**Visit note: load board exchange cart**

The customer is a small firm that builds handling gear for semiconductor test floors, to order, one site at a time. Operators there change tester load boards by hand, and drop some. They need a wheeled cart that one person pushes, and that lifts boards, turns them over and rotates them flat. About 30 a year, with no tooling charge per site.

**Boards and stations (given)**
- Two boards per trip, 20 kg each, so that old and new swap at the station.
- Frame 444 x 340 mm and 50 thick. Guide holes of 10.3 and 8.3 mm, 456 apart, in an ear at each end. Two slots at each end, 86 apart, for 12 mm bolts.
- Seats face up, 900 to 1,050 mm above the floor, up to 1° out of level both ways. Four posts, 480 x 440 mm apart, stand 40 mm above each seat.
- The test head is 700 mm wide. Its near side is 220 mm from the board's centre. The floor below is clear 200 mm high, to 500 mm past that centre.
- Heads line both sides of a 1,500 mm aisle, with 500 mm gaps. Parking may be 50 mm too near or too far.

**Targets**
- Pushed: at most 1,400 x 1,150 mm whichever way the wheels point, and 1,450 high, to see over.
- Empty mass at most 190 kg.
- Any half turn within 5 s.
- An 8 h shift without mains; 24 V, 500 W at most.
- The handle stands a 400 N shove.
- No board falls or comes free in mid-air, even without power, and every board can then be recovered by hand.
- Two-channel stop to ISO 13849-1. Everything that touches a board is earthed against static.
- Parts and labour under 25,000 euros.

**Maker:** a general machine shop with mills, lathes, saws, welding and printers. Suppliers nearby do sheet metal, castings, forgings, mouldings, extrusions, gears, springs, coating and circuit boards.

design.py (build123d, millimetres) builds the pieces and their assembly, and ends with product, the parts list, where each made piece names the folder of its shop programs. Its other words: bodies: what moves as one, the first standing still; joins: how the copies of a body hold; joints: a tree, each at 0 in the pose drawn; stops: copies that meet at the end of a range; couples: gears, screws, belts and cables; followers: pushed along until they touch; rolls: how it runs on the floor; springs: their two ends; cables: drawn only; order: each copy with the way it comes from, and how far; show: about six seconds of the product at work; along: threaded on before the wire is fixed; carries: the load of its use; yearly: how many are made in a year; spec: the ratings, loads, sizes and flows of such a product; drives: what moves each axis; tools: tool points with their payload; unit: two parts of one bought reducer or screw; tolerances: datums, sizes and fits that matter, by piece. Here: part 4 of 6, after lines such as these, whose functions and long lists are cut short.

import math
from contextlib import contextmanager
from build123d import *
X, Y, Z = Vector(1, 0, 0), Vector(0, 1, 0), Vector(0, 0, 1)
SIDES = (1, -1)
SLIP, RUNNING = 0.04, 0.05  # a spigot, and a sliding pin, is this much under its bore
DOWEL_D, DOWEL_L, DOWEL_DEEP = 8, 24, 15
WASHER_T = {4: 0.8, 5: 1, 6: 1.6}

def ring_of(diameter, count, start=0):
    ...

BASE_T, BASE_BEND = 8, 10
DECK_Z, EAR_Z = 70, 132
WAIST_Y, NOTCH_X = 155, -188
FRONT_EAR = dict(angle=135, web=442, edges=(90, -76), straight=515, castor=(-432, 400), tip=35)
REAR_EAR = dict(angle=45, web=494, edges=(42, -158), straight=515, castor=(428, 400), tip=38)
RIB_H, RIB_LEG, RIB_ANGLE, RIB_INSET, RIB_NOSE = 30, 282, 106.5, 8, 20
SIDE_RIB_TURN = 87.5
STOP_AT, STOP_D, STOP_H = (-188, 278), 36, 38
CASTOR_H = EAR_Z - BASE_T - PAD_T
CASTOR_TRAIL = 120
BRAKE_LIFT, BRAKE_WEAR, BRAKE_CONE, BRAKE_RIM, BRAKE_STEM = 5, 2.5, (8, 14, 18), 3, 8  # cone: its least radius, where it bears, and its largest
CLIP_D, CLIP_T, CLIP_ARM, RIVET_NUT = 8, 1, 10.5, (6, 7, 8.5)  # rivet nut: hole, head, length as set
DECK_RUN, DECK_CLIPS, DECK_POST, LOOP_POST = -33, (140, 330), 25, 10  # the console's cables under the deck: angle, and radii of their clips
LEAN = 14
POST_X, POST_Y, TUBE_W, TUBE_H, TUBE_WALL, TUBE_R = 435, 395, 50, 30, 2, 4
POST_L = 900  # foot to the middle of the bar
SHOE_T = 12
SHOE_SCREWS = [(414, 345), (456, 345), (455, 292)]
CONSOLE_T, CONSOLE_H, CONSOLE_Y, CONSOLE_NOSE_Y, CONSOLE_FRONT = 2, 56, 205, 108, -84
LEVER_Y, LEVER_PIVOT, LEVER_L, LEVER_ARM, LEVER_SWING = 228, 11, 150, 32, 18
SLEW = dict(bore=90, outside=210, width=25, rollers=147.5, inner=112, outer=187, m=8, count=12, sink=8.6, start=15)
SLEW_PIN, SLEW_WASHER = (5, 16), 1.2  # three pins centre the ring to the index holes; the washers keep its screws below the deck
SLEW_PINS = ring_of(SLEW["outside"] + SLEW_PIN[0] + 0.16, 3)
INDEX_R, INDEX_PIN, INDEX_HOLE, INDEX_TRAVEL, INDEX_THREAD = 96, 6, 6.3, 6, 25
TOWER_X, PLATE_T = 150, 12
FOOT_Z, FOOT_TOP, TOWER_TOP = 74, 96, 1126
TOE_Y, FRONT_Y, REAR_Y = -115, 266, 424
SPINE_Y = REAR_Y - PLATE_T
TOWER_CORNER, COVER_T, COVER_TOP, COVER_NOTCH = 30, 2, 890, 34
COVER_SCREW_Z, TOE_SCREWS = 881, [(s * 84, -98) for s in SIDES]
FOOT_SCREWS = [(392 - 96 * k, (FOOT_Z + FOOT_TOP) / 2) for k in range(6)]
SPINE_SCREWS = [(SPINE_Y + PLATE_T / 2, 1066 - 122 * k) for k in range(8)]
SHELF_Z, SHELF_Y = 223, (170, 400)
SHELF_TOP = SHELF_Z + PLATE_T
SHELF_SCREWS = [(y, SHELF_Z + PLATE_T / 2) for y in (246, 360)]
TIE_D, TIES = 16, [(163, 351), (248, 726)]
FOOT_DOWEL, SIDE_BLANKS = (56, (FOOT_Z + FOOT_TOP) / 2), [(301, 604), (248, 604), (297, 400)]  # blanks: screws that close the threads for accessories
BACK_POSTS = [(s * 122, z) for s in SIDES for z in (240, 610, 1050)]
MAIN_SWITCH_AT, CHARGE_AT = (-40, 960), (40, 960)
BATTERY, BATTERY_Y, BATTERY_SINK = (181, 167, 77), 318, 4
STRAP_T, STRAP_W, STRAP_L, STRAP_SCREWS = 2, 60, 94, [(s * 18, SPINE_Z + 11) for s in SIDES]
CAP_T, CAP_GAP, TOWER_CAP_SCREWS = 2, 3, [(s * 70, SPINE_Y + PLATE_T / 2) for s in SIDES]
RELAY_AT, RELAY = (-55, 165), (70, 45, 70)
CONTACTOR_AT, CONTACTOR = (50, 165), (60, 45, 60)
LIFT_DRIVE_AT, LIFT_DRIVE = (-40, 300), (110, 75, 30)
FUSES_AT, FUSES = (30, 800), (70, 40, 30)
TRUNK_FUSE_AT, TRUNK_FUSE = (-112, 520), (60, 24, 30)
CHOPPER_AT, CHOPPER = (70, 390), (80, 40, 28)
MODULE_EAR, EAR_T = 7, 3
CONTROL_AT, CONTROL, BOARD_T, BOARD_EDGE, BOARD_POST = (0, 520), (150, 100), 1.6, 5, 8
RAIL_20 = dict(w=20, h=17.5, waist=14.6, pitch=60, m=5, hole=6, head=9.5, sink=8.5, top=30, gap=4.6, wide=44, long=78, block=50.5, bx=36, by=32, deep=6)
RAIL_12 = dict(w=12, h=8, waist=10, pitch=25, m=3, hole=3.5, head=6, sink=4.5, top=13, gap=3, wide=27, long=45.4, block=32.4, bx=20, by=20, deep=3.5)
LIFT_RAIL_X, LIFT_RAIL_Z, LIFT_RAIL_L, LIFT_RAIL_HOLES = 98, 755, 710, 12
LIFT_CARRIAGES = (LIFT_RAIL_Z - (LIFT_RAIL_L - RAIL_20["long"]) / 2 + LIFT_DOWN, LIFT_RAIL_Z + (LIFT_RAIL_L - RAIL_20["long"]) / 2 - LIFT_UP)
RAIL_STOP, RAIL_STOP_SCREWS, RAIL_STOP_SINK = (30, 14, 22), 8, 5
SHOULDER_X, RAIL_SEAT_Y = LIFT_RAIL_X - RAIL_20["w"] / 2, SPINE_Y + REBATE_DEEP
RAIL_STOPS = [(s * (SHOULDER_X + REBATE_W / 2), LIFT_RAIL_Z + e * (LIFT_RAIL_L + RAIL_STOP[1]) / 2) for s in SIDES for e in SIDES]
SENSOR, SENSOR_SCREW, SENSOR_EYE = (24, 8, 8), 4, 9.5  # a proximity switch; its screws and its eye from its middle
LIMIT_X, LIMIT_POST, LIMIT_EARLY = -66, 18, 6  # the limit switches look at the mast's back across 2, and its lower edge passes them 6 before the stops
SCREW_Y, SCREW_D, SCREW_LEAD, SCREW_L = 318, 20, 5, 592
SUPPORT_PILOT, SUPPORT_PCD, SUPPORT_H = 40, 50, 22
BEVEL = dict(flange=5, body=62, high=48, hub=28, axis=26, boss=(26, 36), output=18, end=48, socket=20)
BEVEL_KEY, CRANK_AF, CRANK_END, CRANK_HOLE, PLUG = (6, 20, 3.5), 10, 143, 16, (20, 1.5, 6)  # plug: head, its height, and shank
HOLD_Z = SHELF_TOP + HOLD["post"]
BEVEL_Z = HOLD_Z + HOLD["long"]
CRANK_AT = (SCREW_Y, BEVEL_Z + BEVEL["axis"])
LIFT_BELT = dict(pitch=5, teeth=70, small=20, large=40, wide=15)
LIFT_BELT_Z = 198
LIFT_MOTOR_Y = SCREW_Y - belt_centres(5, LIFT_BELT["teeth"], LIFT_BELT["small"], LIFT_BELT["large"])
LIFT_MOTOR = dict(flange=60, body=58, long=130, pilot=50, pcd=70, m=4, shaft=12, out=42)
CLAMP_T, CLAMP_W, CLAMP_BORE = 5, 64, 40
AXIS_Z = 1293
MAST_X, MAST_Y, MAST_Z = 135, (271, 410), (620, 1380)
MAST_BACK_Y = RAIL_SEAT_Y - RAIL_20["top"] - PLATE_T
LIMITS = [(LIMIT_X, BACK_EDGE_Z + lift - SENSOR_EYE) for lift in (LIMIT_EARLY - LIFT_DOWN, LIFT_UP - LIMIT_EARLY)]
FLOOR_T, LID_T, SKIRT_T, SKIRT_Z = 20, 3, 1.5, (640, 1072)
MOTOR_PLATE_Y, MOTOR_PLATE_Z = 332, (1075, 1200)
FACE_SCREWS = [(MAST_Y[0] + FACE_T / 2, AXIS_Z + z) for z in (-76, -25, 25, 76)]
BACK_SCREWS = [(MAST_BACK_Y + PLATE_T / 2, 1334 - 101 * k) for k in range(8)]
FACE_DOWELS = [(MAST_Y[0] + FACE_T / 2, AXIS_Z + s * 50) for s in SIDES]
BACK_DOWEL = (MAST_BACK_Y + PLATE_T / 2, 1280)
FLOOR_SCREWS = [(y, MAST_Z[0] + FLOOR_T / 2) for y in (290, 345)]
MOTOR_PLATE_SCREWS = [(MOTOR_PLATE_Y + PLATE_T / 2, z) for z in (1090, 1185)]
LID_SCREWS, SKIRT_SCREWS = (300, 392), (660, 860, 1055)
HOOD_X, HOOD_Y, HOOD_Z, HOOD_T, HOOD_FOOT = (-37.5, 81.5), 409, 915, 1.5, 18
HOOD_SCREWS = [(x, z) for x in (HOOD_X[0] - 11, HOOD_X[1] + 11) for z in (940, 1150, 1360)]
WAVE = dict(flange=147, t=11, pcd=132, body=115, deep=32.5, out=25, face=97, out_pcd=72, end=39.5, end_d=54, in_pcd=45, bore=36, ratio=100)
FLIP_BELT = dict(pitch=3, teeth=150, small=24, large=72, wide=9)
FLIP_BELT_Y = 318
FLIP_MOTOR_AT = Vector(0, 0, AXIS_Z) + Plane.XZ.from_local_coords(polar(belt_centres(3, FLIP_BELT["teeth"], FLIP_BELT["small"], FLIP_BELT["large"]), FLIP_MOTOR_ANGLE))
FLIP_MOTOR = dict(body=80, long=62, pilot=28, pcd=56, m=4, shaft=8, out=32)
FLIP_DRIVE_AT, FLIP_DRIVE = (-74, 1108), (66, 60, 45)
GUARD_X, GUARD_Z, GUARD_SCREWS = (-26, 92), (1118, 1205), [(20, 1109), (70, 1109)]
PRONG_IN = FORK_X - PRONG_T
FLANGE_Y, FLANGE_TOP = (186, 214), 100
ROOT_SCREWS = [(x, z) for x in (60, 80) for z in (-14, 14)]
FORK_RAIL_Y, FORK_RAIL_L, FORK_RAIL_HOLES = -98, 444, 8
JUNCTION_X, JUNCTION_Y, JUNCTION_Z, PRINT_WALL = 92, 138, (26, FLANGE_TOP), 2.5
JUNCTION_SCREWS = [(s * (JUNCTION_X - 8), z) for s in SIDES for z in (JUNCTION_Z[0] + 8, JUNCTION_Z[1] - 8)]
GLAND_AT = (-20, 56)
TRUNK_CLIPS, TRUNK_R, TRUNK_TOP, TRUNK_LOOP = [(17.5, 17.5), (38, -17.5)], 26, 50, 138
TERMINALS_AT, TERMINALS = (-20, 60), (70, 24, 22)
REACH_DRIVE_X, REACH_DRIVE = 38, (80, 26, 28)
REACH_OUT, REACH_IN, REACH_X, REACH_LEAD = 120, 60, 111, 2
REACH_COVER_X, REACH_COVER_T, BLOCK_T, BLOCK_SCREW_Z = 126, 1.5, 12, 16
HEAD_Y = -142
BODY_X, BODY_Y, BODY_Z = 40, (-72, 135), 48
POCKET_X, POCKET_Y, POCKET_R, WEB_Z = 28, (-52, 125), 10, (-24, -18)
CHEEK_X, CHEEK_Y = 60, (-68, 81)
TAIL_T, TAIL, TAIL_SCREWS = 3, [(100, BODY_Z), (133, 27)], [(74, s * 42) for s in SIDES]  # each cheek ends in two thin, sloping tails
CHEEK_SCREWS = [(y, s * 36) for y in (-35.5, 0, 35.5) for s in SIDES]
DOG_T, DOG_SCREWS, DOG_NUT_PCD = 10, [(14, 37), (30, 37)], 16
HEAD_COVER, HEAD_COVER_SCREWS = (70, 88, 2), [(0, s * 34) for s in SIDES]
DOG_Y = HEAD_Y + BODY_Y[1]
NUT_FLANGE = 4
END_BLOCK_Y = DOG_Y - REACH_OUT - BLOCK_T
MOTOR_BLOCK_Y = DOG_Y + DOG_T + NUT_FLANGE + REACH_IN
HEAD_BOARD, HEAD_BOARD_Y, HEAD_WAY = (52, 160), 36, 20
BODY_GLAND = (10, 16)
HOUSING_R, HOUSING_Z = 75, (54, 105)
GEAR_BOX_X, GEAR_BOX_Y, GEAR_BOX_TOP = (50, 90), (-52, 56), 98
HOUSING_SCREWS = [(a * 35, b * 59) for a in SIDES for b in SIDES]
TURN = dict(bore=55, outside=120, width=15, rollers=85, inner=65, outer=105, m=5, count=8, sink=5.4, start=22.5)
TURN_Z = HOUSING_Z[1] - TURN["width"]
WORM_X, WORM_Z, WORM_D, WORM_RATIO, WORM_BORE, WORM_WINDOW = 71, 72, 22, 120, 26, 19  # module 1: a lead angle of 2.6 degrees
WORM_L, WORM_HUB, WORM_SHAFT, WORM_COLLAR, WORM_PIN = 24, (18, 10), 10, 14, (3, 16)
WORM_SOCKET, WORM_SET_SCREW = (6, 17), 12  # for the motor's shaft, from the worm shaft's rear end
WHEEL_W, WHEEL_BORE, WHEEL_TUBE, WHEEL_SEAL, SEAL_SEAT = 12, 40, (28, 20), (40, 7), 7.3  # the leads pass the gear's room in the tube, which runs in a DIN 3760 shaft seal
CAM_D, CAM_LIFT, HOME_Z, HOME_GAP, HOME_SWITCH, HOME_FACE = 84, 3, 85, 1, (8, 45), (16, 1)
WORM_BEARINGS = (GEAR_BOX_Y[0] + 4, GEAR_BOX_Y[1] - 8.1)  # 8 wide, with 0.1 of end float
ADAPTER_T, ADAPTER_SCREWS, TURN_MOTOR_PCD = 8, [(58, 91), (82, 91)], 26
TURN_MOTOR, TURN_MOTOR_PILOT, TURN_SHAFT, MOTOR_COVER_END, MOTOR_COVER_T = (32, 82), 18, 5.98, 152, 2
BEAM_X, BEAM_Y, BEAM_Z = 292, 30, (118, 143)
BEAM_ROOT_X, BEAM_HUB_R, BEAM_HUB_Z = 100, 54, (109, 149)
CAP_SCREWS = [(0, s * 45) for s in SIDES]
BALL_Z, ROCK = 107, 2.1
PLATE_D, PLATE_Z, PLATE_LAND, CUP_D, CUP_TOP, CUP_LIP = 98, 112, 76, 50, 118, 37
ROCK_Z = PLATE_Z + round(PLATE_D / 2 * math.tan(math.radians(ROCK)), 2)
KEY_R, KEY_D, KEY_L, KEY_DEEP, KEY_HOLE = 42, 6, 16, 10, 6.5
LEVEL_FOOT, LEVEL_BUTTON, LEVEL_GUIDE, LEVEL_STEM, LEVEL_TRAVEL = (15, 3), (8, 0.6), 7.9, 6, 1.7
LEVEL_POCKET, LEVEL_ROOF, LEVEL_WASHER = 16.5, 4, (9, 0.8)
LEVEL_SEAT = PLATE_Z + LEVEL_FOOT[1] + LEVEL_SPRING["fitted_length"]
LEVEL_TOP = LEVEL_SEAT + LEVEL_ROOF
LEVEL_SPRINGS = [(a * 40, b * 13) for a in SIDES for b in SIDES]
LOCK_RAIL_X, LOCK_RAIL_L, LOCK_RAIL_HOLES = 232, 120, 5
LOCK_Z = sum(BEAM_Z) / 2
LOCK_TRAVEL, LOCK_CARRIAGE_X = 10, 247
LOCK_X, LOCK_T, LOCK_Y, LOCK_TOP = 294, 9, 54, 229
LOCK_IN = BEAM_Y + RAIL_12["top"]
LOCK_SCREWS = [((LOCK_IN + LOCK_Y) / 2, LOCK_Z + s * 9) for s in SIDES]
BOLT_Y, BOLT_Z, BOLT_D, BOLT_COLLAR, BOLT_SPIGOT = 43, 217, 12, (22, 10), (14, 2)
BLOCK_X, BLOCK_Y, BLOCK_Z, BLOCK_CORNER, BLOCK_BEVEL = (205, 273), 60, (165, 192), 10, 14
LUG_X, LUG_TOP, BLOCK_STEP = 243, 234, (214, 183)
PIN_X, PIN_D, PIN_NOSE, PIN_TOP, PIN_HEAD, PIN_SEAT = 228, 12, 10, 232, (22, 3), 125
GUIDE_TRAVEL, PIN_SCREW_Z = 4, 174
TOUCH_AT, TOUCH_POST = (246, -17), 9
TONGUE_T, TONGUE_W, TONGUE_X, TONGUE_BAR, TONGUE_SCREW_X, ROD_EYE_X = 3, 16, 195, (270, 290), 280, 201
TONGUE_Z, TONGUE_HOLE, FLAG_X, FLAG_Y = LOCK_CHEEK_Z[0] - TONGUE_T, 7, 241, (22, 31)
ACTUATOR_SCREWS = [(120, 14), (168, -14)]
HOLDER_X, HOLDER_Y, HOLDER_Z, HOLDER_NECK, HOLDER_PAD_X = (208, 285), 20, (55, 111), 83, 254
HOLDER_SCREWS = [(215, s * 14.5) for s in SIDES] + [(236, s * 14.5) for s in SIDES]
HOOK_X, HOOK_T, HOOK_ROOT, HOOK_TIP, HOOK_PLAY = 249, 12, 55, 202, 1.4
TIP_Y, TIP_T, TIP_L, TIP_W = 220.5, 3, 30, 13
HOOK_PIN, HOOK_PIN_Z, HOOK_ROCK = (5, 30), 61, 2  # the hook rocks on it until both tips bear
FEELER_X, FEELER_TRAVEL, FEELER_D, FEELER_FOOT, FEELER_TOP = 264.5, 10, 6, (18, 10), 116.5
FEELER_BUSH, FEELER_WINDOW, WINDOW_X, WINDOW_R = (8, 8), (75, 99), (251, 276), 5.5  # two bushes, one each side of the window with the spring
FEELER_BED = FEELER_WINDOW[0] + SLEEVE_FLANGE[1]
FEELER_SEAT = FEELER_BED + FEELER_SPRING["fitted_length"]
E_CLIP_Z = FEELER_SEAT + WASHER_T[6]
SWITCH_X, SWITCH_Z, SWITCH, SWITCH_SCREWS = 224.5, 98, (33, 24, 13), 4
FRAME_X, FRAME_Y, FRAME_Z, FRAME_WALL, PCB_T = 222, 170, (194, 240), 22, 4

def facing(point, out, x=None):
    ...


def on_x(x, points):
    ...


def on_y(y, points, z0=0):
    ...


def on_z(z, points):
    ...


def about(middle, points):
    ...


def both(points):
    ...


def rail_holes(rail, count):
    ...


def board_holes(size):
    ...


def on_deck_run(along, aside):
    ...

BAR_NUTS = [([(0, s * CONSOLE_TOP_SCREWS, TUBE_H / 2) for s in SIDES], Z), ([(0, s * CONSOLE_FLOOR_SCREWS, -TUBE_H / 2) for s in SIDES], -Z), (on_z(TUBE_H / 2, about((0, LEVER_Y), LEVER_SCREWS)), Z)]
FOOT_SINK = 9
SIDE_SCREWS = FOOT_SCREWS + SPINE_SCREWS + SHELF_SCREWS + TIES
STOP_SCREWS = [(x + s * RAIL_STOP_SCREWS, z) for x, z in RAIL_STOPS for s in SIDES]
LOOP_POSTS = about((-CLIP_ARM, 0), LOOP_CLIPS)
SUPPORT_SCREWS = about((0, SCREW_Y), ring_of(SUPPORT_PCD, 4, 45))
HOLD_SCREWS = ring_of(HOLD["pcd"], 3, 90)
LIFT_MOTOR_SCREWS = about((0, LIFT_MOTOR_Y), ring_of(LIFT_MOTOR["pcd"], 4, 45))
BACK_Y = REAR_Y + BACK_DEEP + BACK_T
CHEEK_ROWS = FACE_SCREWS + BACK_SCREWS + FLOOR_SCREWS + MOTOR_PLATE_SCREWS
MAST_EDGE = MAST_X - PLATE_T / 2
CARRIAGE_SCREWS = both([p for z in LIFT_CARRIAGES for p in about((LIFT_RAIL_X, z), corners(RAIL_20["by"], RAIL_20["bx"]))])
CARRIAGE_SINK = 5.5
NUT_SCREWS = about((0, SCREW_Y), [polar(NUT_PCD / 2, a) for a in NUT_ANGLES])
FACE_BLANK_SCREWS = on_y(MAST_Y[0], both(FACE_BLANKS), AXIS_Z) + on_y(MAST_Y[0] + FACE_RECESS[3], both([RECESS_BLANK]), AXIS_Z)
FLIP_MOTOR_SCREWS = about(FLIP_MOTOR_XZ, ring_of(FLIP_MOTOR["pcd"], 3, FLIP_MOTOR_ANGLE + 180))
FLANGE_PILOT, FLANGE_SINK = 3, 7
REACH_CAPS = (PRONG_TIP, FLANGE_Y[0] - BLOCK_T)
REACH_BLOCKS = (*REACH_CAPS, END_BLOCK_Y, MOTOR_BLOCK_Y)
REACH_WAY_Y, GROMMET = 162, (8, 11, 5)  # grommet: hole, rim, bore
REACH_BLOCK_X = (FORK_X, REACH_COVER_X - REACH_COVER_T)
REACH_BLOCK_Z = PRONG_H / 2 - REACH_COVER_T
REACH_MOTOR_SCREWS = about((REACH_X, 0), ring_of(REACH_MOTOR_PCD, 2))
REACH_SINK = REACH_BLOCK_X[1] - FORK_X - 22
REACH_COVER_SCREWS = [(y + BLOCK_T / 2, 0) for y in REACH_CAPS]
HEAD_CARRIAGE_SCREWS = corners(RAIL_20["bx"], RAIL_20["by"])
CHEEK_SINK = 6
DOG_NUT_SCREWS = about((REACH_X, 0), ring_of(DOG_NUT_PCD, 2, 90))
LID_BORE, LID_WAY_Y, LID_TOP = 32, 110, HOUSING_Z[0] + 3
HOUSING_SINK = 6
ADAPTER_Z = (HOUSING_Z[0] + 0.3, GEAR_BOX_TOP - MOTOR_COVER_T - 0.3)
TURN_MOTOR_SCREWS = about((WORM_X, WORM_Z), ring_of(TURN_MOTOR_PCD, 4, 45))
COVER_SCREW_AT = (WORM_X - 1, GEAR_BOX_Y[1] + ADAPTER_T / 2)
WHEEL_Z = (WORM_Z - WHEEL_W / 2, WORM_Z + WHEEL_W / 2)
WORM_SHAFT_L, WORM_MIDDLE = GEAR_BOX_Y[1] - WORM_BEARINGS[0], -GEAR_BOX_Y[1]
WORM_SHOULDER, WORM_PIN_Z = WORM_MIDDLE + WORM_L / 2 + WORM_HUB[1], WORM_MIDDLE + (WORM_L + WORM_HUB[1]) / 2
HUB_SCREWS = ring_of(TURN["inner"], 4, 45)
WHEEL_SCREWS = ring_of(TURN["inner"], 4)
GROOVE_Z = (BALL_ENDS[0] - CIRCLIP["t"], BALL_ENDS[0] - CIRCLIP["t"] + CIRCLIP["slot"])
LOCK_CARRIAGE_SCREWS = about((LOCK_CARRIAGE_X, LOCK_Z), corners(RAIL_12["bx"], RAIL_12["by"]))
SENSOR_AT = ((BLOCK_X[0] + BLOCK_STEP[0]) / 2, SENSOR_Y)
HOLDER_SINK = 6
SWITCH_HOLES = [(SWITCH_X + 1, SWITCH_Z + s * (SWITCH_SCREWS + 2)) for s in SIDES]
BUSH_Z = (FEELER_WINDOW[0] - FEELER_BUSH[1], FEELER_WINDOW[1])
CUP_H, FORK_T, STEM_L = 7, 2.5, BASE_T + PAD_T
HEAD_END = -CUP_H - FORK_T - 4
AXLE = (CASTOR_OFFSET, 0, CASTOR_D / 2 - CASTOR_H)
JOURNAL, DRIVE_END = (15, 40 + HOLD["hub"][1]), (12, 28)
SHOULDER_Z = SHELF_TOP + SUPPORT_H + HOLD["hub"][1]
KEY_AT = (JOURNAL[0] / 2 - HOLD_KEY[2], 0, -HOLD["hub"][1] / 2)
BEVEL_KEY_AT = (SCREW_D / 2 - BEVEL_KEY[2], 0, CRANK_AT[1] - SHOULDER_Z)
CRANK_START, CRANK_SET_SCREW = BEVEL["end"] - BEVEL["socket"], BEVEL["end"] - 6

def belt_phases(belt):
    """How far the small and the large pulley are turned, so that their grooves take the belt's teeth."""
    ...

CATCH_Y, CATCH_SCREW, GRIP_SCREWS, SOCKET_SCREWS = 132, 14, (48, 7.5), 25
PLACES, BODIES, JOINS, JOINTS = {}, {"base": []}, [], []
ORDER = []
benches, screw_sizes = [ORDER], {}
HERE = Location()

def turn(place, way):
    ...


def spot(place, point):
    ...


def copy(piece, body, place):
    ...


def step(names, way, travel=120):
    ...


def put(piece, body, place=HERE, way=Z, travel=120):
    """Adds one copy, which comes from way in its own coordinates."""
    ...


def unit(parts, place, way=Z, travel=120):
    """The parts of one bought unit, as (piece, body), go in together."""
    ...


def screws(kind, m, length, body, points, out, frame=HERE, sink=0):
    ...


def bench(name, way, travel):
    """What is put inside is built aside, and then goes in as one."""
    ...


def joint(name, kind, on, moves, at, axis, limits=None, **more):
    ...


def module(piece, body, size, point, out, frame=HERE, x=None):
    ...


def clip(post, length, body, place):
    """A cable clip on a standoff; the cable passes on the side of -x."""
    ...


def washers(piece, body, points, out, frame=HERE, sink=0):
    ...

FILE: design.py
def dowels(body, side, x, points, into):
    """Driven in flush, through the plate whose face lies at x."""
    for point in on_x(side * (x - DOWEL_L), points):
        JOINS.append([put("Dowel pin", body, facing(point, X * side), Z, 40), into, "press"])


def proximity_switch(body, place, post=None, length=0, piece="Proximity switch"):
    if post:
        step([copy(post, body, place * Pos(s * SENSOR_SCREW, 0, 0) * Rot(0, 0, 30)) for s in SIDES], turn(place, Z), 30)
    put(piece, body, place * Pos(0, 0, length))
    screws("Cap", 3, 12, body, [(s * SENSOR_SCREW, 0, length + SENSOR[2]) for s in SIDES], Z, place, 3)


def pulley(piece, body, place, belt, bore, hub=8):
    name = put(piece, body, place, -Z, 60)
    put("Set screw M4x6", body, place * facing((bore / 2 + 5, 0, belt["wide"] / 2 + 2.5 + hub / 2), X), Z, 14)
    return name


STOPS, COUPLES, FOLLOWERS, SPRINGS, DRIVES, WHEELS = [], [], [], [], [], []
UNDER = DECK_Z - BASE_T

# Base and handle
put("Base plate", "base")
rib_back = RIB_INSET / math.sin(math.radians(RIB_ANGLE / 2))
for apex, angle in (((0, WAIST_Y), SIDE_RIB_TURN), ((0, -WAIST_Y), -SIDE_RIB_TURN), ((NOTCH_X, 0), 180)):
    rib = put("Base rib", "base", Pos(*apex, UNDER) * Rot(0, 0, angle) * Pos(-rib_back, 0, 0), -Z)
    JOINS.append([rib, "Base plate-1", "weld"])  # MAG fillets, stitched
BAR = Pos(POST_X, 0, EAR_Z + SHOE_T) * Rot(0, LEAN, 0) * Pos(0, 0, POST_L)
with bench("handle", Z, 60):
    put("Handle bar", "base", BAR)
    for s, side in zip(SIDES, ("Left", "Right")):
        post = put(f"{side} post", "base", BAR * Pos(0, s * POST_Y, 0), Y * s)
        shoe = put(f"{side} shoe", "base", Pos(0, 0, EAR_Z), -Z)
        JOINS += [[post, "Handle bar-1", "weld"], [post, shoe, "weld"]]  # TIG, dressed
screws("Black", 8, 16, "base", [(x, s * y, EAR_Z - BASE_T) for s in SIDES for x, y in SHOE_SCREWS], -Z)
for k, (ear, s) in enumerate([(e, s) for e in (FRONT_EAR, REAR_EAR) for s in SIDES], 1):
    place = Pos(ear["castor"][0], s * ear["castor"][1], CASTOR_H) * Rot(0, 0, CASTOR_TRAIL)
    JOINS.append([put("Castor pad", "base", place, -Z), "Base plate-1", "weld"])
    kind = "Braked castor" if ear is FRONT_EAR else "Castor"
    brake = "left brake" if s > 0 else "right brake"
    head, _, wheel, *pads = unit([(f"{kind} head", "base"), (f"{kind} fork", f"castor {k}"), (f"{kind} wheel", f"wheel {k}")] + [("Brake pad", brake)] * (ear is REAR_EAR), place, -Z, 150)
    joint(f"castor {k}", "hinge", "base", f"castor {k}", spot(place, (0, 0, -CUP_H)), Z)
    joint(f"wheel {k}", "hinge", f"castor {k}", f"wheel {k}", spot(place, AXLE), turn(place, Y))
    WHEELS.append([f"wheel {k}", wheel])
    for pad in pads:
        joint(brake, "slide", "base", brake, spot(place, (0, 0, HEAD_END)), Z, (0, BRAKE_LIFT))
        STOPS += [{"joint": brake, "at": 0, "between": [pad, wheel]}, {"joint": brake, "at": BRAKE_LIFT, "between": [pad, head]}]
        COUPLES.append({"follows": brake, "drive": "brake lever", "ratio": BRAKE_LIFT / LEVER_SWING, "cable": True})
for r in DECK_CLIPS:
    clip("Deck standoff", DECK_POST, "base", facing((*on_deck_run(r, CLIP_ARM), UNDER), -Z, (*on_deck_run(0, 1), 0)))
for s in SIDES:
    put("Swivel stop", "base", Pos(STOP_AT[0], s * STOP_AT[1], DECK_Z))
JOINS += [[put("Centring pin", "base", Pos(x, y, DECK_Z - SLEW_PIN[1]), -Z, 30), "Base plate-1", "press"] for x, y in SLEW_PINS]
slew, slew_screws = Pos(0, 0, UNDER) * Rot(180, 0, 0), on_z(SLEW["width"], ring_of(SLEW["outer"], SLEW["count"], SLEW["start"]))
unit([("Slewing outer ring", "base"), ("Slewing inner ring", "tower")], slew)
washers("Safety washer M8", "base", slew_screws, Z, slew, SLEW["sink"])
screws("Cap", 8, 25, "base", slew_screws, Z, slew, SLEW["sink"] - SLEW_WASHER)

# Tower
put("Swivel hub", "tower", Pos(0, 0, UNDER))
put("Foot plate", "tower")
screws("Cap", 8, 45, "tower", on_z(FOOT_TOP, ring_of(SLEW["inner"], SLEW["count"], SLEW["start"])), Z, sink=FOOT_SINK)
unit([("Index plunger", "tower"), ("Index pin", "index")], Pos(0, -INDEX_R, FOOT_TOP))
module("Safety relay", "tower", RELAY, (*RELAY_AT, FOOT_TOP), Z)
module("Contactor", "tower", CONTACTOR, (*CONTACTOR_AT, FOOT_TOP), Z)
put("Left side plate", "tower", way=-X, travel=40)
screws("Sunk", 5, 25, "tower", on_x(-TOWER_X, FOOT_SCREWS), -X)
with bench("spine", Y, 80):
    put("Spine", "tower")
    for s in SIDES:
        rail = facing((s * LIFT_RAIL_X, RAIL_SEAT_Y, LIFT_RAIL_Z), -Y, Z)
        put("Lift rail", "tower", rail)  # clamped to its shoulder, and screwed down for good
        screws("Cap", 5, 18, "tower", [(x, 0, RAIL_20["h"]) for x in rail_holes(RAIL_20, LIFT_RAIL_HOLES)], Z, rail, RAIL_20["sink"])
        for z in LIFT_CARRIAGES:
            put("Lift carriage", "mast", facing((s * LIFT_RAIL_X, RAIL_SEAT_Y, z), -Y, Z), X, 550)
    for x, z in RAIL_STOPS:
        put("Rail stop", "tower", facing((x, RAIL_SEAT_Y, z), -Y))
    screws("Cap", 4, 25, "tower", on_y(RAIL_SEAT_Y - RAIL_STOP[2], STOP_SCREWS), -Y, sink=RAIL_STOP_SINK)
    for x, z in LIMITS:
        proximity_switch("tower", facing((x, SPINE_Y, z), -Y, Z), "Limit standoff", LIMIT_POST)
    clip("Loop standoff", LOOP_POST, "tower", facing(on_y(SPINE_Y, LOOP_POSTS)[0], -Y, -X))
screws("Sunk", 5, 25, "tower", on_x(-TOWER_X, SPINE_SCREWS), -X)
lift_belt = Pos(0, LIFT_MOTOR_Y, LIFT_BELT_Z) * Rot(0, 0, 90)
small, large = belt_phases(LIFT_BELT)
with bench("lift drive", -Y, 520):
    put("Drive shelf", "tower")
    step([copy("Screw support", "tower", Pos(0, SCREW_Y, SHELF_TOP)), copy("Screw support rings", "lift screw", Pos(0, SCREW_Y, SHELF_TOP - 10))], Z)
    screws("Cap", 5, 25, "tower", on_z(SHELF_TOP + SUPPORT_H - 1, SUPPORT_SCREWS), Z, sink=6)
    hold, ball_screw = Pos(0, SCREW_Y, HOLD_Z), Pos(0, SCREW_Y, SHOULDER_Z) * Rot(0, 0, 90 + large)
    step([copy("Brake standoff", "tower", Pos(x, y, SHELF_TOP)) for x, y in about((0, SCREW_Y), HOLD_SCREWS)], Z, 30)
    step([copy("Screw brake", "tower", hold), copy("Screw brake disc", "lift screw", hold * Rot(0, 0, 90 + large))], Z)
    bevel, crank = Pos(0, SCREW_Y, BEVEL_Z), facing((0, *CRANK_AT), X)
    step([copy("Bevel gearbox", "tower", bevel), copy("Bevel gearbox hub", "lift screw", bevel * Rot(0, 0, 90 + large)), copy("Bevel gearbox output", "crank", crank)], Z)
    screws("Cap", 4, 55, "tower", on_z(BEVEL["flange"], HOLD_SCREWS), Z, bevel)
    with bench("ball screw", Z, 190):
        step([copy("Ball screw", "lift screw", ball_screw), copy("Ball nut", "mast", Pos(0, SCREW_Y, MAST_Z[0]))], Z)
        put("Parallel key", "lift screw", ball_screw * facing(KEY_AT, X, Z), Z, 20)
        put("Gearbox key", "lift screw", ball_screw * facing(BEVEL_KEY_AT, X, Z), Z, 20)
    put("Screw lock nut", "lift screw", Pos(0, SCREW_Y, SHOULDER_Z - JOURNAL[1]), -Z)
    step([copy("Lift motor", "tower", Pos(0, LIFT_MOTOR_Y, SHELF_TOP)), copy("Lift motor shaft", "lift rotor", Pos(0, LIFT_MOTOR_Y, SHELF_TOP) * Rot(0, 0, 90 + small))], Z)
    put("Motor clamp", "tower", Pos(0, LIFT_MOTOR_Y, SHELF_Z - CLAMP_T), -Z, 60)
    screws("Cap", 4, 25, "tower", on_z(SHELF_TOP + 7, LIFT_MOTOR_SCREWS), Z)
    pulley("Lift motor pulley", "lift rotor", lift_belt * Rot(0, 0, small), LIFT_BELT, LIFT_MOTOR["shaft"])
    pulley("Lift screw pulley", "lift screw", Pos(0, SCREW_Y, LIFT_BELT_Z) * Rot(0, 0, 90 + large), LIFT_BELT, DRIVE_END[0])
    benches[-1].append({"put": [copy("Lift belt", "tower", lift_belt)], "in_place": "wound"})
screws("Sunk", 5, 25, "tower", on_x(-TOWER_X, SHELF_SCREWS), -X)
for y, z in TIES:
    put("Tie rod", "tower", facing((0, y, z), X), Z, 300)
screws("Sunk", 5, 25, "tower", on_x(-TOWER_X, TIES), -X)
put("Crank shaft", "crank", crank * Pos(0, 0, CRANK_START))
put("Set screw M4x6", "crank", crank * facing((0, CRANK_AF / 2 + 6, CRANK_SET_SCREW), Y), Z, 14)
put("Right side plate", "tower", way=X, travel=40)
screws("Sunk", 5, 25, "tower", on_x(TOWER_X, SIDE_SCREWS), X)
JOINS.append([put("Blanking plug", "tower", crank * Pos(0, 0, TOWER_X), Z, 20), "Right side plate-1", "press"])
for s in SIDES:
    dowels("tower", s, TOWER_X, [FOOT_DOWEL], "Foot plate-1")
    screws("Sunk", 5, 10, "tower", on_x(s * TOWER_X, SIDE_BLANKS), X * s)

# Mast
wave = facing((0, MAST_Y[0], AXIS_Z), -Y)
flip_belt = facing((FLIP_MOTOR_AT.X, FLIP_BELT_Y, FLIP_MOTOR_AT.Z), Y, Vector(0, 0, AXIS_Z) - FLIP_MOTOR_AT)
small, large = belt_phases(FLIP_BELT)
input_pulley = facing((0, FLIP_BELT_Y, AXIS_Z), -Y, Vector(turn(flip_belt * Rot(0, 0, large), X)))
with bench("mast", Z, 800):
    put("Mast face", "mast")
    screws("Sunk", 4, 8, "mast", FACE_BLANK_SCREWS, -Y)
    step([copy("Flip reducer", "mast", wave), copy("Flip reducer output", "fork", wave), copy("Flip reducer input", "flip input", input_pulley * Pos(0, 0, FLIP_BELT_Y - MAST_Y[0]))], -Y)
    screws("Cap", 5, 25, "mast", on_z(WAVE["t"], ring_of(WAVE["pcd"], 12)), Z, wave)
    put("Flip input pulley", "flip input", input_pulley, -Z)
    screws("Cap", 4, 16, "flip input", on_z(-7, ring_of(WAVE["in_pcd"], 6)), -Z, input_pulley, 2.5)
    put("Left mast cheek", "mast", way=-X)
    screws("Sunk", 5, 25, "mast", on_x(-MAST_X, FACE_SCREWS), -X)
    with bench("flip motor", Y, 150):
        put("Motor plate", "mast")
        flip_motor = Pos(0, 0, MOTOR_PLATE_Y + PLATE_T - FLIP_BELT_Y)
        step([copy("Flip motor", "mast", flip_belt * flip_motor), copy("Flip motor shaft", "flip rotor", flip_belt * Rot(0, 0, small) * flip_motor)], Y)
        washers("Washer M4", "mast", on_y(MOTOR_PLATE_Y, FLIP_MOTOR_SCREWS), -Y)
        screws("Cap", 4, 20, "mast", on_y(MOTOR_PLATE_Y - WASHER_T[4], FLIP_MOTOR_SCREWS), -Y)
        pulley("Flip motor pulley", "flip rotor", flip_belt * Rot(0, 0, small), FLIP_BELT, FLIP_MOTOR["shaft"], 6)
        module("Flip servo drive", "mast", FLIP_DRIVE, (FLIP_DRIVE_AT[0], MOTOR_PLATE_Y, FLIP_DRIVE_AT[1]), -Y)
    screws("Sunk", 5, 25, "mast", on_x(-MAST_X, MOTOR_PLATE_SCREWS), -X)
    benches[-1].append({"put": [copy("Flip belt", "mast", flip_belt)], "in_place": "wound"})
    put("Belt guard", "mast", way=-Y)
    screws("Cap", 4, 12, "mast", on_y(MOTOR_PLATE_Y - EAR_T, GUARD_SCREWS), -Y)
    put("Mast floor", "mast", way=X, travel=300)
    put("Mast back", "mast", way=Y)
    screws("Sunk", 5, 25, "mast", on_x(-MAST_X, FLOOR_SCREWS + BACK_SCREWS), -X)
    clip("Loop standoff", LOOP_POST, "mast", facing(on_y(MAST_BACK_Y + PLATE_T, LOOP_POSTS)[1], Y, -X))
    put("Mast hood", "mast", way=Y)
    screws("Button", 4, 8, "mast", on_y(MAST_BACK_Y + PLATE_T + HOOD_T, HOOD_SCREWS), Y)
    put("Right mast cheek", "mast", way=X)
    screws("Sunk", 5, 25, "mast", on_x(MAST_X, CHEEK_ROWS), X)
    # Cheeks, face and back are of one numbered set; the cheeks' screws are only snug until the dowels are in
    for s in SIDES:
        dowels("mast", s, MAST_X, FACE_DOWELS, "Mast face-1")
        dowels("mast", s, MAST_X, [BACK_DOWEL], "Mast back-1")
screws("Cap", 5, 12, "mast", on_y(MAST_BACK_Y, CARRIAGE_SCREWS), -Y, sink=CARRIAGE_SINK)
# The carriages find their places on the rails before their screws are tightened; the nut's, which have 0.8 of float, come last and at the lowest lift
washers("Washer M5", "mast", on_z(MAST_Z[0] - 10, NUT_SCREWS), -Z)
screws("Cap", 5, 25, "mast", on_z(MAST_Z[0] - 10 - WASHER_T[5], NUT_SCREWS), -Z)
put("Mast lid", "mast")
screws("Button", 4, 12, "mast", [(s * MAST_EDGE, y, MAST_Z[1] + LID_T) for s in SIDES for y in LID_SCREWS], Z)
ORDER.append({"put": [copy("Mast skirt", "mast", HERE)], "path": [[0, -6, 0], [0, 0, 100], [0, -300, 0]]})
screws("Black", 4, 10, "mast", [(s * MAST_EDGE, MAST_Y[0] - SKIRT_T, z) for s in SIDES for z in SKIRT_SCREWS], -Y)

# Controls and covers
put("Tower cap", "tower", way=Y, travel=60)
screws("Black", 4, 10, "tower", on_z(TOWER_TOP + CAP_T, TOWER_CAP_SCREWS), Z)
ORDER.append({"put": [copy("Battery", "tower", Pos(0, BATTERY_Y, FOOT_TOP - BATTERY_SINK))], "path": [[0, 0, BATTERY_SINK + 2], [0, 240, 0]]})
put("Battery strap", "tower", way=Y)
screws("Cap", 5, 12, "tower", on_y(REAR_Y + STRAP_T, STRAP_SCREWS), Y)
module("Fuse box", "tower", FUSES, (FUSES_AT[0], REAR_Y, FUSES_AT[1]), Y)
module("Lift servo drive", "tower", LIFT_DRIVE, (LIFT_DRIVE_AT[0], REAR_Y, LIFT_DRIVE_AT[1]), Y)
module("Trunk fuse", "tower", TRUNK_FUSE, (TRUNK_FUSE_AT[0], REAR_Y, TRUNK_FUSE_AT[1]), Y, x=Z)
module("Brake chopper", "tower", CHOPPER, (CHOPPER_AT[0], REAR_Y, CHOPPER_AT[1]), Y, x=Z)
control = facing((CONTROL_AT[0], REAR_Y + BOARD_POST, CONTROL_AT[1]), Y, -X)
step([copy("Board standoff", "tower", control * Pos(x, y, -BOARD_POST)) for x, y in board_holes(CONTROL)], Y, 30)
put("Control board", "tower", control)
screws("Cap", 3, 6, "tower", on_z(BOARD_T, board_holes(CONTROL)), Z, control)
step([copy("Cover standoff", "tower", facing(p, Y)) for p in on_y(REAR_Y, BACK_POSTS)], Y, 30)
put("Rear cover", "tower", way=Y)
screws("Black", 4, 10, "tower", on_y(BACK_Y, BACK_POSTS), Y)
for piece, (x, z) in (("Main switch", MAIN_SWITCH_AT), ("Charging socket", CHARGE_AT)):
    JOINS.append([put(piece, "tower", facing((x, BACK_Y, z), Y)), "Rear cover-1", "snap"])
ORDER.append({"put": [copy("Front cover", "tower", HERE)], "path": [[0, 0, 40], [0, -450, 0]]})
screws("Button", 5, 12, "tower", on_z(FOOT_TOP + COVER_T, TOE_SCREWS), Z)
screws("Black", 4, 10, "tower", [(s * (TOWER_X - PLATE_T / 2), FRONT_Y - COVER_T, COVER_SCREW_Z) for s in SIDES], -Y)

# Fork
FORK = Pos(0, 0, AXIS_Z)
HEAD = FORK * Pos(0, HEAD_Y, 0)
put("Flip hub", "fork", wave * Pos(0, 0, WAVE["out"]))
put("Cable sleeve", "fork", facing((0, FLANGE_Y[1] - FLANGE_PILOT, AXIS_Z), -Y), Z, 160)
with bench("fork", -Y, 100):
    put("Fork flange", "fork", FORK)
    for s, prong in ((-1, "Left prong"), (1, "Right prong")):
        with bench(prong.lower(), -Y, 60):
            put(prong, "fork", FORK)
            rail = FORK * facing((s * PRONG_IN, FORK_RAIL_Y, 0), X * -s)
            put("Fork rail", "fork", rail)
            screws("Cap", 5, 25, "fork", [(x, 0, RAIL_20["h"]) for x in rail_holes(RAIL_20, FORK_RAIL_HOLES)], Z, rail, RAIL_20["sink"])
            for x in rail_holes(RAIL_20, FORK_RAIL_HOLES):
                JOINS.append([copy("Rail cap", "fork", rail * Pos(x, 0, RAIL_20["h"] - 2.5)), f"Fork rail-{len(PLACES['Fork rail'])}", "press"])
            step(BODIES["fork"][-FORK_RAIL_HOLES:], X * -s, 20)
        screws("Cap", 8, 35, "fork", [(s * x, FLANGE_Y[1], z) for x, z in ROOT_SCREWS], Y, FORK, 9)
for point, x in zip(on_x(-PRONG_IN, TRUNK_CLIPS), (Y, Z)):
    clip("Deck standoff", DECK_POST, "fork", FORK * facing(point, X, x))
screws("Cap", 5, 60, "fork", on_y(FLANGE_Y[0], ring_of(WAVE["out_pcd"], 12)), -Y, FORK, FLANGE_SINK)
module("Terminal block", "fork", TERMINALS, (TERMINALS_AT[0], FLANGE_Y[0], TERMINALS_AT[1]), -Y, FORK)
with bench("junction box", -Y, 80):
    put("Junction box", "fork", FORK)
    gland = FORK * facing((GLAND_AT[0], JUNCTION_Y, GLAND_AT[1]), -Y)
    put("Cable gland", "fork", gland)
    put("Gland nut", "fork", gland * Pos(0, 0, -PRINT_WALL - 3), -Z)
screws("Cap", 4, 55, "fork", on_y(JUNCTION_Y, JUNCTION_SCREWS), -Y, FORK)
module("Reach motor controller", "fork", REACH_DRIVE, (REACH_DRIVE_X, sum(FLANGE_Y) / 2, FLANGE_TOP), Z, FORK)
reach_motor = FORK * facing((REACH_X, MOTOR_BLOCK_Y + BLOCK_T, 0), Y)
with bench("reach drive", X, 60):
    put("Reach motor mount", "fork", FORK * Pos(0, MOTOR_BLOCK_Y, 0))
    unit([("Reach motor", "fork"), ("Reach screw", "reach screw")], reach_motor, Z, 260)
    screws("Cap", 3, 12, "fork", on_y(MOTOR_BLOCK_Y, REACH_MOTOR_SCREWS), -Y, FORK, 4)
    put("Reach nut", "head", FORK * facing((REACH_X, DOG_Y + DOG_T, 0), Y), -Z, 160)
screws("Cap", 4, 30, "fork", [(REACH_BLOCK_X[1], MOTOR_BLOCK_Y + BLOCK_T / 2, s * BLOCK_SCREW_Z) for s in SIDES], X, FORK, REACH_SINK)

# Head
with bench("head", -Y, 480):
    put("Head body", "head", HEAD)
    head_board = HEAD * Pos(0, HEAD_BOARD_Y, WEB_Z[1] + BOARD_POST)
    step([copy("Board standoff", "head", head_board * Pos(x, y, -BOARD_POST)) for x, y in board_holes(HEAD_BOARD)], Z, 90)
    put("Head board", "head", head_board)
    screws("Cap", 3, 6, "head", on_z(BOARD_T, board_holes(HEAD_BOARD)), Z, head_board)
    put("Cable gland", "head", HEAD * facing((BODY_GLAND[0], BODY_Y[1], BODY_GLAND[1]), Y))
    for k, side in enumerate((HEAD, HEAD * Rot(0, 180, 0)), 1):
        with bench(f"cheek {k}", turn(side, X), 60):
            put("Head cheek", "head", side)
            put("Head carriage", "head", side * facing((PRONG_IN, 0, 0), -X), -Z)
            screws("Cap", 5, 10, "head", on_x(BODY_X, HEAD_CARRIAGE_SCREWS), -X, side, CARRIAGE_SINK)
        screws("Cap", 8, 25, "head", on_x(CHEEK_X, CHEEK_SCREWS), X, side, CHEEK_SINK)
        screws("Button", 4, 30, "head", on_x(CHEEK_X, TAIL_SCREWS), X, side)
    put("Reach dog", "head", HEAD, Y)
    screws("Cap", 4, 16, "head", on_y(BODY_Y[1] + DOG_T, DOG_SCREWS), Y, HEAD)
screws("Button", 3, 8, "head", on_y(DOG_Y + DOG_T + NUT_FLANGE, DOG_NUT_SCREWS), Y, FORK, 2)
with bench("reach bearer", -Y, 220):
    bearer = put("Reach bearer", "fork", FORK * Pos(0, END_BLOCK_Y, 0))
    JOINS.append([put("Reach bush", "fork", FORK * facing((REACH_X, END_BLOCK_Y + 1, 0), Y), Z, 20), bearer, "press"])
for y in REACH_CAPS:
    put("Reach cap", "fork", FORK * Pos(0, y, 0), X)
screws("Cap", 4, 30, "fork", [(REACH_BLOCK_X[1], y + BLOCK_T / 2, s * BLOCK_SCREW_Z) for y in REACH_BLOCKS[:3] for s in SIDES], X, FORK, REACH_SINK)
put("Reach cover", "fork", FORK, X)
JOINS.append([put("Grommet", "fork", FORK * Pos(REACH_X - 2, REACH_WAY_Y, REACH_BLOCK_Z), Z, 20), "Reach cover-1", "snap"])
screws("Black", 4, 10, "fork", on_x(REACH_COVER_X, REACH_COVER_SCREWS), X, FORK)

# The lower one goes on first and is plugged in from above; the upper one's leads have loops, and the hatch reaches all six plugs
GRIPPERS = {"upper": (HEAD, 0), "lower": (HEAD * Rot(0, 180, 0), LOCK_TRAVEL)}
KEY_PLAY = round(math.degrees((KEY_HOLE - KEY_D - 0.06) / 2 / KEY_R), 1)
for name, (frame, shut) in reversed(GRIPPERS.items()):
    hub, beam, worm = f"{name} hub", f"{name} beam", f"{name} worm"
    # The beam's hooks clear the fork's flange only with the head run out
    joint(f"{name} turn", "hinge", "head", hub, spot(frame, (0, 0, TURN_Z)), turn(frame, Z), (-180, 180), after={"reach": REACH_OUT})
    joint(f"{name} align", "ball", hub, beam, spot(frame, (0, 0, BALL_Z)), turn(frame, Z), range={"tilt": [-ROCK, ROCK], "lean": [-ROCK, ROCK], "turn": [-KEY_PLAY, KEY_PLAY]})
    with bench(f"{name} gripper", turn(frame, Z), 200):
        put("Rotary housing", "head", frame)
        step([copy("Turn outer ring", "head", frame * Pos(0, 0, TURN_Z)), copy("Turn inner ring", hub, frame * Pos(0, 0, TURN_Z) * Rot(0, 0, -TURN["start"]))], turn(frame, Z))
        screws("Cap", 5, 16, "head", on_z(HOUSING_Z[1], ring_of(TURN["outer"], TURN["count"], TURN["start"])), Z, frame, TURN["sink"])
        worm_end = frame * facing((WORM_X, GEAR_BOX_Y[1], WORM_Z), Y)
        bearing = [("Worm bearing outer ring", "head"), ("Worm bearing inner ring", worm)]
        unit(bearing, worm_end * Pos(0, 0, -WORM_SHAFT_L), Z, 130)
        with bench(f"{name} wheel", turn(frame, -Z), 60):
            put("Wheel hub", hub, frame)
            wheel = put("Worm wheel", hub, frame, -Z)
        screws("Cap", 5, 35, hub, on_z(WHEEL_Z[0], WHEEL_SCREWS), -Z, frame)
        with bench(worm, Y, 140):  # it screws itself into the wheel's teeth, and centres the motor's adapter before that is tightened
            shaft = put("Worm shaft", worm, worm_end)
            worm_copy = put("Worm", worm, worm_end, -Z)
            JOINS.append([put("Worm pin", worm, worm_end * facing((-WORM_PIN[1] / 2, 0, WORM_PIN_Z), X), Z, 30), shaft, "press"])
            put("Worm spacer", worm, worm_end * Pos(0, 0, WORM_BEARINGS[0] + 8 - GEAR_BOX_Y[1]), -Z, 60)
            JOINS.append([unit(bearing, worm_end * Pos(0, 0, WORM_BEARINGS[1] - GEAR_BOX_Y[1]), Z, 30)[1], shaft, "press"])
            with bench(f"{name} motor", Y, 60):
                put("Motor adapter", "head", frame)
                motor = unit([("Turn motor", "head"), ("Turn motor shaft", worm)], worm_end * Pos(0, 0, ADAPTER_T))
                screws("Cap", 3, 8, "head", on_y(GEAR_BOX_Y[1], TURN_MOTOR_SCREWS), -Y, frame, 3.5)
            put("Set screw M4x6", worm, worm_end * facing((TURN_SHAFT / 2 - 1 + 6, 0, -WORM_SET_SCREW), X), Z, 14)
        screws("Cap", 4, 16, "head", on_y(GEAR_BOX_Y[1] + ADAPTER_T, ADAPTER_SCREWS), Y, frame)
        put("Worm washer", worm, worm_end * Pos(0, 0, -WORM_SHAFT_L - 1.2), -Z, 20)
        screws("Button", 5, 10, worm, [(WORM_X, WORM_BEARINGS[0] - 1.2, WORM_Z)], -Y, frame)
        put("Motor cover", "head", frame, Y)
        screws("Button", 3, 8, "head", [(*COVER_SCREW_AT, ADAPTER_Z[1] + MOTOR_COVER_T)], Z, frame)
        put("Home switch", "head", frame * facing((0, CAM_D / 2 + HOME_GAP, HOME_Z), Y), Z, 60)
        put("Home switch nut", "head", frame * facing((0, HOUSING_R - HOME_FACE[1], HOME_Z), Y), Z, 30)
        with bench(f"{name} lid", turn(frame, -Z), 40):
            lid = put("Gear lid", "head", frame)
            JOINS.append([put("Shaft seal", "head", frame * Pos(0, 0, LID_TOP - SEAL_SEAT), Z, 20), lid, "press"])
        with bench(beam, turn(frame, Z), 200):
            beam_copy = put("Beam", beam, frame)
            JOINS.append([put("Align key", beam, frame * Pos(0, KEY_R, ROCK_Z + KEY_DEEP - KEY_L), -Z, 30), beam_copy, "press"])
            plungers = []
            for k, (x, y) in enumerate(LEVEL_SPRINGS, 1):
                cage, seats = f"{name} level {k}", [(x, y, z) for z in (PLATE_Z + LEVEL_FOOT[1], LEVEL_SEAT)]
                spring = put("Level spring", beam, frame * Pos(*seats[0]), -Z, 40)
                plungers.append((cage, plunger := put("Level plunger", cage, frame * Pos(x, y, 0), -Z, 40)))
                washer = put("Large washer M3", cage, frame * Pos(x, y, LEVEL_TOP), Z, 20)
                screws("Button", 3, 8, cage, [(x, y, LEVEL_TOP + LEVEL_WASHER[1])], Z, frame)
                SPRINGS.append({"copy": spring, "from": [cage, spot(frame, seats[0])], "to": [beam, spot(frame, seats[1])]})
                joint(cage, "slide", beam, cage, spot(frame, seats[1]), turn(frame, Z), (0, LEVEL_TRAVEL))
                STOPS += [{"joint": cage, "at": 0, "between": [washer, beam_copy]}, {"joint": cage, "at": LEVEL_TRAVEL, "between": [plunger, beam_copy]}]
            with bench(hub, turn(frame, -Z), 40):
                cup = put("Align hub", hub, frame)
                JOINS.append([unit([("Align bearing outer ring", hub), ("Align bearing inner ring", beam)], frame * Pos(0, 0, BALL_Z), -Z, 40)[0], cup, "press"])
            FOLLOWERS += [{"joint": cage, "between": [plunger, cup], "toward": -1} for cage, plunger in plungers]
            pivot = put("Align pivot", beam, frame, Z, 60)
            JOINS.extend([[pivot, beam_copy, "press"], [put("Circlip", beam, frame * Pos(0, 0, GROOVE_Z[0]), -Z, 20), pivot, "snap"]])
            for k, end in enumerate((frame, frame * Rot(0, 0, 180)), 1):
                lock, guide, feeler, rocker = (f"{name} {what} {k}" for what in ("lock", "guide", "feeler", "hook"))
                slide = end * Pos(-shut, 0, 0)
                for s in SIDES:
                    rail = end * facing((LOCK_RAIL_X, s * BEAM_Y, LOCK_Z), Y * s)
                    put("Lock rail", beam, rail)
                    screws("Cap", 3, 10, beam, [(x, 0, RAIL_12["h"]) for x in rail_holes(RAIL_12, LOCK_RAIL_HOLES)], Z, rail, RAIL_12["sink"])
                    put("Lock carriage", lock, slide * facing((LOCK_CARRIAGE_X, s * BEAM_Y, LOCK_Z), Y * s), X, 100)
                proximity_switch(beam, end * Pos(*TOUCH_AT, BEAM_Z[1]), "Touch standoff", TOUCH_POST)
                pin = put("Guide pin" if k == 1 else "Slim guide pin", guide, end * Pos(PIN_X, 0, 0), -Z, 140)
                spring = put("Align spring", beam, end * Pos(PIN_X, 0, BEAM_Z[1]))
                with bench(guide, turn(end, Z), 100):
                    put("Contact block", guide, end)
                    proximity_switch(guide, end * facing((*SENSOR_AT, BLOCK_STEP[1]), Z, Y), piece="Board switch")
                put("Set screw M4x16", guide, end * facing((PIN_X - (PIN_NOSE - SLIP) / 2 - 16, 0, PIN_SCREW_Z), -X), Z, 24)
                SPRINGS.append({"copy": spring, "from": [beam, spot(end, (PIN_X, 0, BEAM_Z[1]))], "to": [guide, spot(end, (PIN_X, 0, BLOCK_Z[0]))]})
                for s in SIDES:
                    cheek = slide * Pos(0, 0, LOCK_Z) * Rot(90 - 90 * s, 0, 0)
                    put("Lock cheek", lock, cheek, Y)
                    screws("Cap", 3, 10, lock, on_y(LOCK_Y, LOCK_CARRIAGE_SCREWS, -LOCK_Z), Y, cheek, 4)
                with bench(lock, turn(end, X), 80):
                    put("Lock plate", lock, slide)
                    for s in SIDES:
                        put("Lock bolt", lock, slide * facing((LOCK_X, s * BOLT_Y, BOLT_Z), -X))
                    screws("Sunk", 5, 16, lock, on_x(LOCK_X + LOCK_T, both([(BOLT_Y, BOLT_Z)])), X, slide)
                screws("Sunk", 4, 16, lock, on_x(LOCK_X + LOCK_T, both(LOCK_SCREWS)), X, slide)
                with bench(f"{lock} drive", turn(end, -Z), 60):
                    step(actuator := [copy("Lock actuator", beam, end), copy("Lock actuator rod", lock, slide)], Z)
                    put("Lock tongue", lock, slide)
                    screws("Button", 3, 8, lock, [(ROD_EYE_X, 0, TONGUE_Z + TONGUE_T)], Z, slide)
                screws("Cap", 3, 10, beam, on_z(BEAM_Z[0] - EAR_T, ACTUATOR_SCREWS), -Z, end)
                screws("Button", 3, 10, lock, [(TONGUE_SCREW_X, s * (LOCK_IN + LOCK_Y) / 2, TONGUE_Z) for s in SIDES], -Z, slide)
                on_rod = end * Pos(FEELER_X, 0, 0)
                with bench(feeler, turn(end, -Z), 120):
                    holder = put("Feeler holder", beam, end)
                    JOINS.extend([put("Feeler bush", beam, on_rod * Pos(0, 0, z), way, 20), holder, "press"] for z, way in zip(BUSH_Z, (-Z, Z)))
                    with bench(f"{feeler} spring", turn(end, Y), 40):
                        sleeve = put("Feeler sleeve", beam, on_rod * Pos(0, 0, FEELER_WINDOW[0]))
                        spring = put("Feeler spring", beam, on_rod * Pos(0, 0, FEELER_BED), Z, 30)
                    washer = put("Washer M6", feeler, on_rod * Pos(0, 0, FEELER_SEAT), Y, 40)
                    rod = put("Feeler rod", feeler, on_rod, -Z)
                    JOINS.append([put("E-clip", feeler, on_rod * Pos(0, 0, E_CLIP_Z) * Rot(0, 0, 90), -X, 40), rod, "snap"])
                screws("Cap", 4, 35, beam, on_z(HOLDER_NECK, HOLDER_SCREWS), -Z, end, HOLDER_SINK)
                put("Safety switch", beam, end, -Y)
                screws("Cap", 3, 16, beam, on_y(-HOLDER_Y - SWITCH[2], SWITCH_HOLES), -Y, end, 3.5)
                hook = put("Feeler hook", rocker, end, -Z, 200)
                JOINS.append([put("Hook pin", feeler, end * facing((HOOK_X - HOOK_T / 2 + 0.2 + HOOK_PIN[1], 0, HOOK_PIN_Z), -X), Z, 60), rod, "press"])
                SPRINGS.append({"copy": spring, "from": [beam, spot(on_rod, (0, 0, FEELER_BED))], "to": [feeler, spot(on_rod, (0, 0, FEELER_SEAT))]})
                for s in SIDES:
                    put("Feeler tip", rocker, end * Pos(HOOK_X, s * TIP_Y, HOOK_TIP))
                screws("Button", 3, 8, rocker, [(HOOK_X, s * TIP_Y, HOOK_TIP + TIP_T) for s in SIDES], Z, end)
                joint(feeler, "slide", beam, feeler, spot(on_rod, (0, 0, HOLDER_NECK)), turn(end, -Z), (0, FEELER_TRAVEL))
                joint(rocker, "hinge", feeler, rocker, spot(end, (HOOK_X, 0, HOOK_PIN_Z)), turn(end, X), (-HOOK_ROCK, HOOK_ROCK), after={feeler: FEELER_TRAVEL}, holds_by="load")
                joint(lock, "slide", beam, lock, spot(slide, (LOCK_CARRIAGE_X, 0, LOCK_Z)), turn(end, -X), (-shut, LOCK_TRAVEL - shut), after={feeler: FEELER_TRAVEL})
                joint(guide, "slide", beam, guide, spot(end, (PIN_X, 0, BEAM_Z[1])), turn(end, -Z), (0, GUIDE_TRAVEL))
                STOPS += [{"joint": feeler, "at": 0, "between": [hook, holder]}, {"joint": feeler, "at": FEELER_TRAVEL, "between": [washer, sleeve]}]
                STOPS += [{"joint": guide, "at": 0, "between": [pin, beam_copy]}, {"joint": guide, "at": GUIDE_TRAVEL, "between": [pin, holder]}]
                DRIVES.append({"joint": lock, "by": actuator, "rated": 80, "peak": 120, "speed": 6})  # its screw locks itself
        screws("Cap", 5, 14, hub, on_z(BEAM_Z[1], HUB_SCREWS), Z, frame, BEAM_Z[1] - PLATE_Z)
        put("Hub cap", beam, frame)
        screws("Sunk", 4, 12, beam, on_z(BEAM_HUB_Z[1], CAP_SCREWS), Z, frame)
    screws("Cap", 5, 60, "head", on_z(HOUSING_Z[1], HOUSING_SCREWS), Z, frame, HOUSING_SINK)
    ORDER[-1] = {"put": ORDER[-1]["put"], "path": [turn(frame, Z * 120), [0, -400, 0]]}
    joint(worm, "hinge", "head", worm, spot(worm_end, (0, 0, 0)), Y)
    COUPLES.append({"follows": worm, "drive": f"{name} turn", "ratio": WORM_RATIO, "between": [worm_copy, wheel], "unit": True})
    DRIVES.append({"joint": f"{name} turn", "by": motor, "rated": 8, "peak": 20, "speed": 60})  # 0.2 N m x 120 x 0.35; the worm locks itself down to a friction of 0.045
put("Head cover", "head", HEAD, -Y, 40)
screws("Black", 4, 10, "head", on_y(BODY_Y[0] - HEAD_COVER[2], HEAD_COVER_SCREWS), -Y, HEAD)

# The board is no part of the beam: it hangs on the four lock bolts, with 0.5 of play
LOWER = GRIPPERS["lower"][0]
with bench("load board", -Z, 150):
    put("Load board frame", "lower beam", LOWER)
    put("Load board card", "lower beam", LOWER, -Z)
    put("Load board socket", "lower beam", LOWER * Pos(0, 0, FRAME_Z[0] - PCB_T), -Z)
    screws("Load board", 3, 20, "lower beam", [(s * SOCKET_SCREWS, 0, FRAME_Z[0] - PCB_T - 10) for s in SIDES], -Z, LOWER)
    for side in (LOWER, LOWER * Rot(0, 0, 180)):
        for s in SIDES:
            catch = side * Pos(FRAME_X, s * CATCH_Y, FRAME_Z[0] + 2)
            put("Load board catch", "lower beam", catch, X)
            screws("Load board", 4, 35, "lower beam", [(26, 0, CATCH_SCREW)], X, catch)
        grip = side * Pos(0, -FRAME_Y, FRAME_Z[0] + 1)
        put("Load board handle", "lower beam", grip, -Y)
        screws("Load board", 3, 10, "lower beam", [(s * GRIP_SCREWS[0], -4, GRIP_SCREWS[1]) for s in SIDES], -Y, grip)
ORDER[-1]["aside"] = {c: turn(LOWER, way) for k, s in zip((1, 2), SIDES) for part, way in (("lock", X * s * LOCK_TRAVEL), ("feeler", -Z * FEELER_TRAVEL), ("hook", -Z * FEELER_TRAVEL)) for c in BODIES[f"lower {part} {k}"]}

# Console
CONSOLE_TOP = TUBE_H / 2 + CONSOLE_T
for points, out in BAR_NUTS:
    JOINS += [[put("Rivet nut", "base", BAR * facing(p, out), Z, 20), "Handle bar-1", "crimp"] for p in points]  # set with a rivet tool, after painting
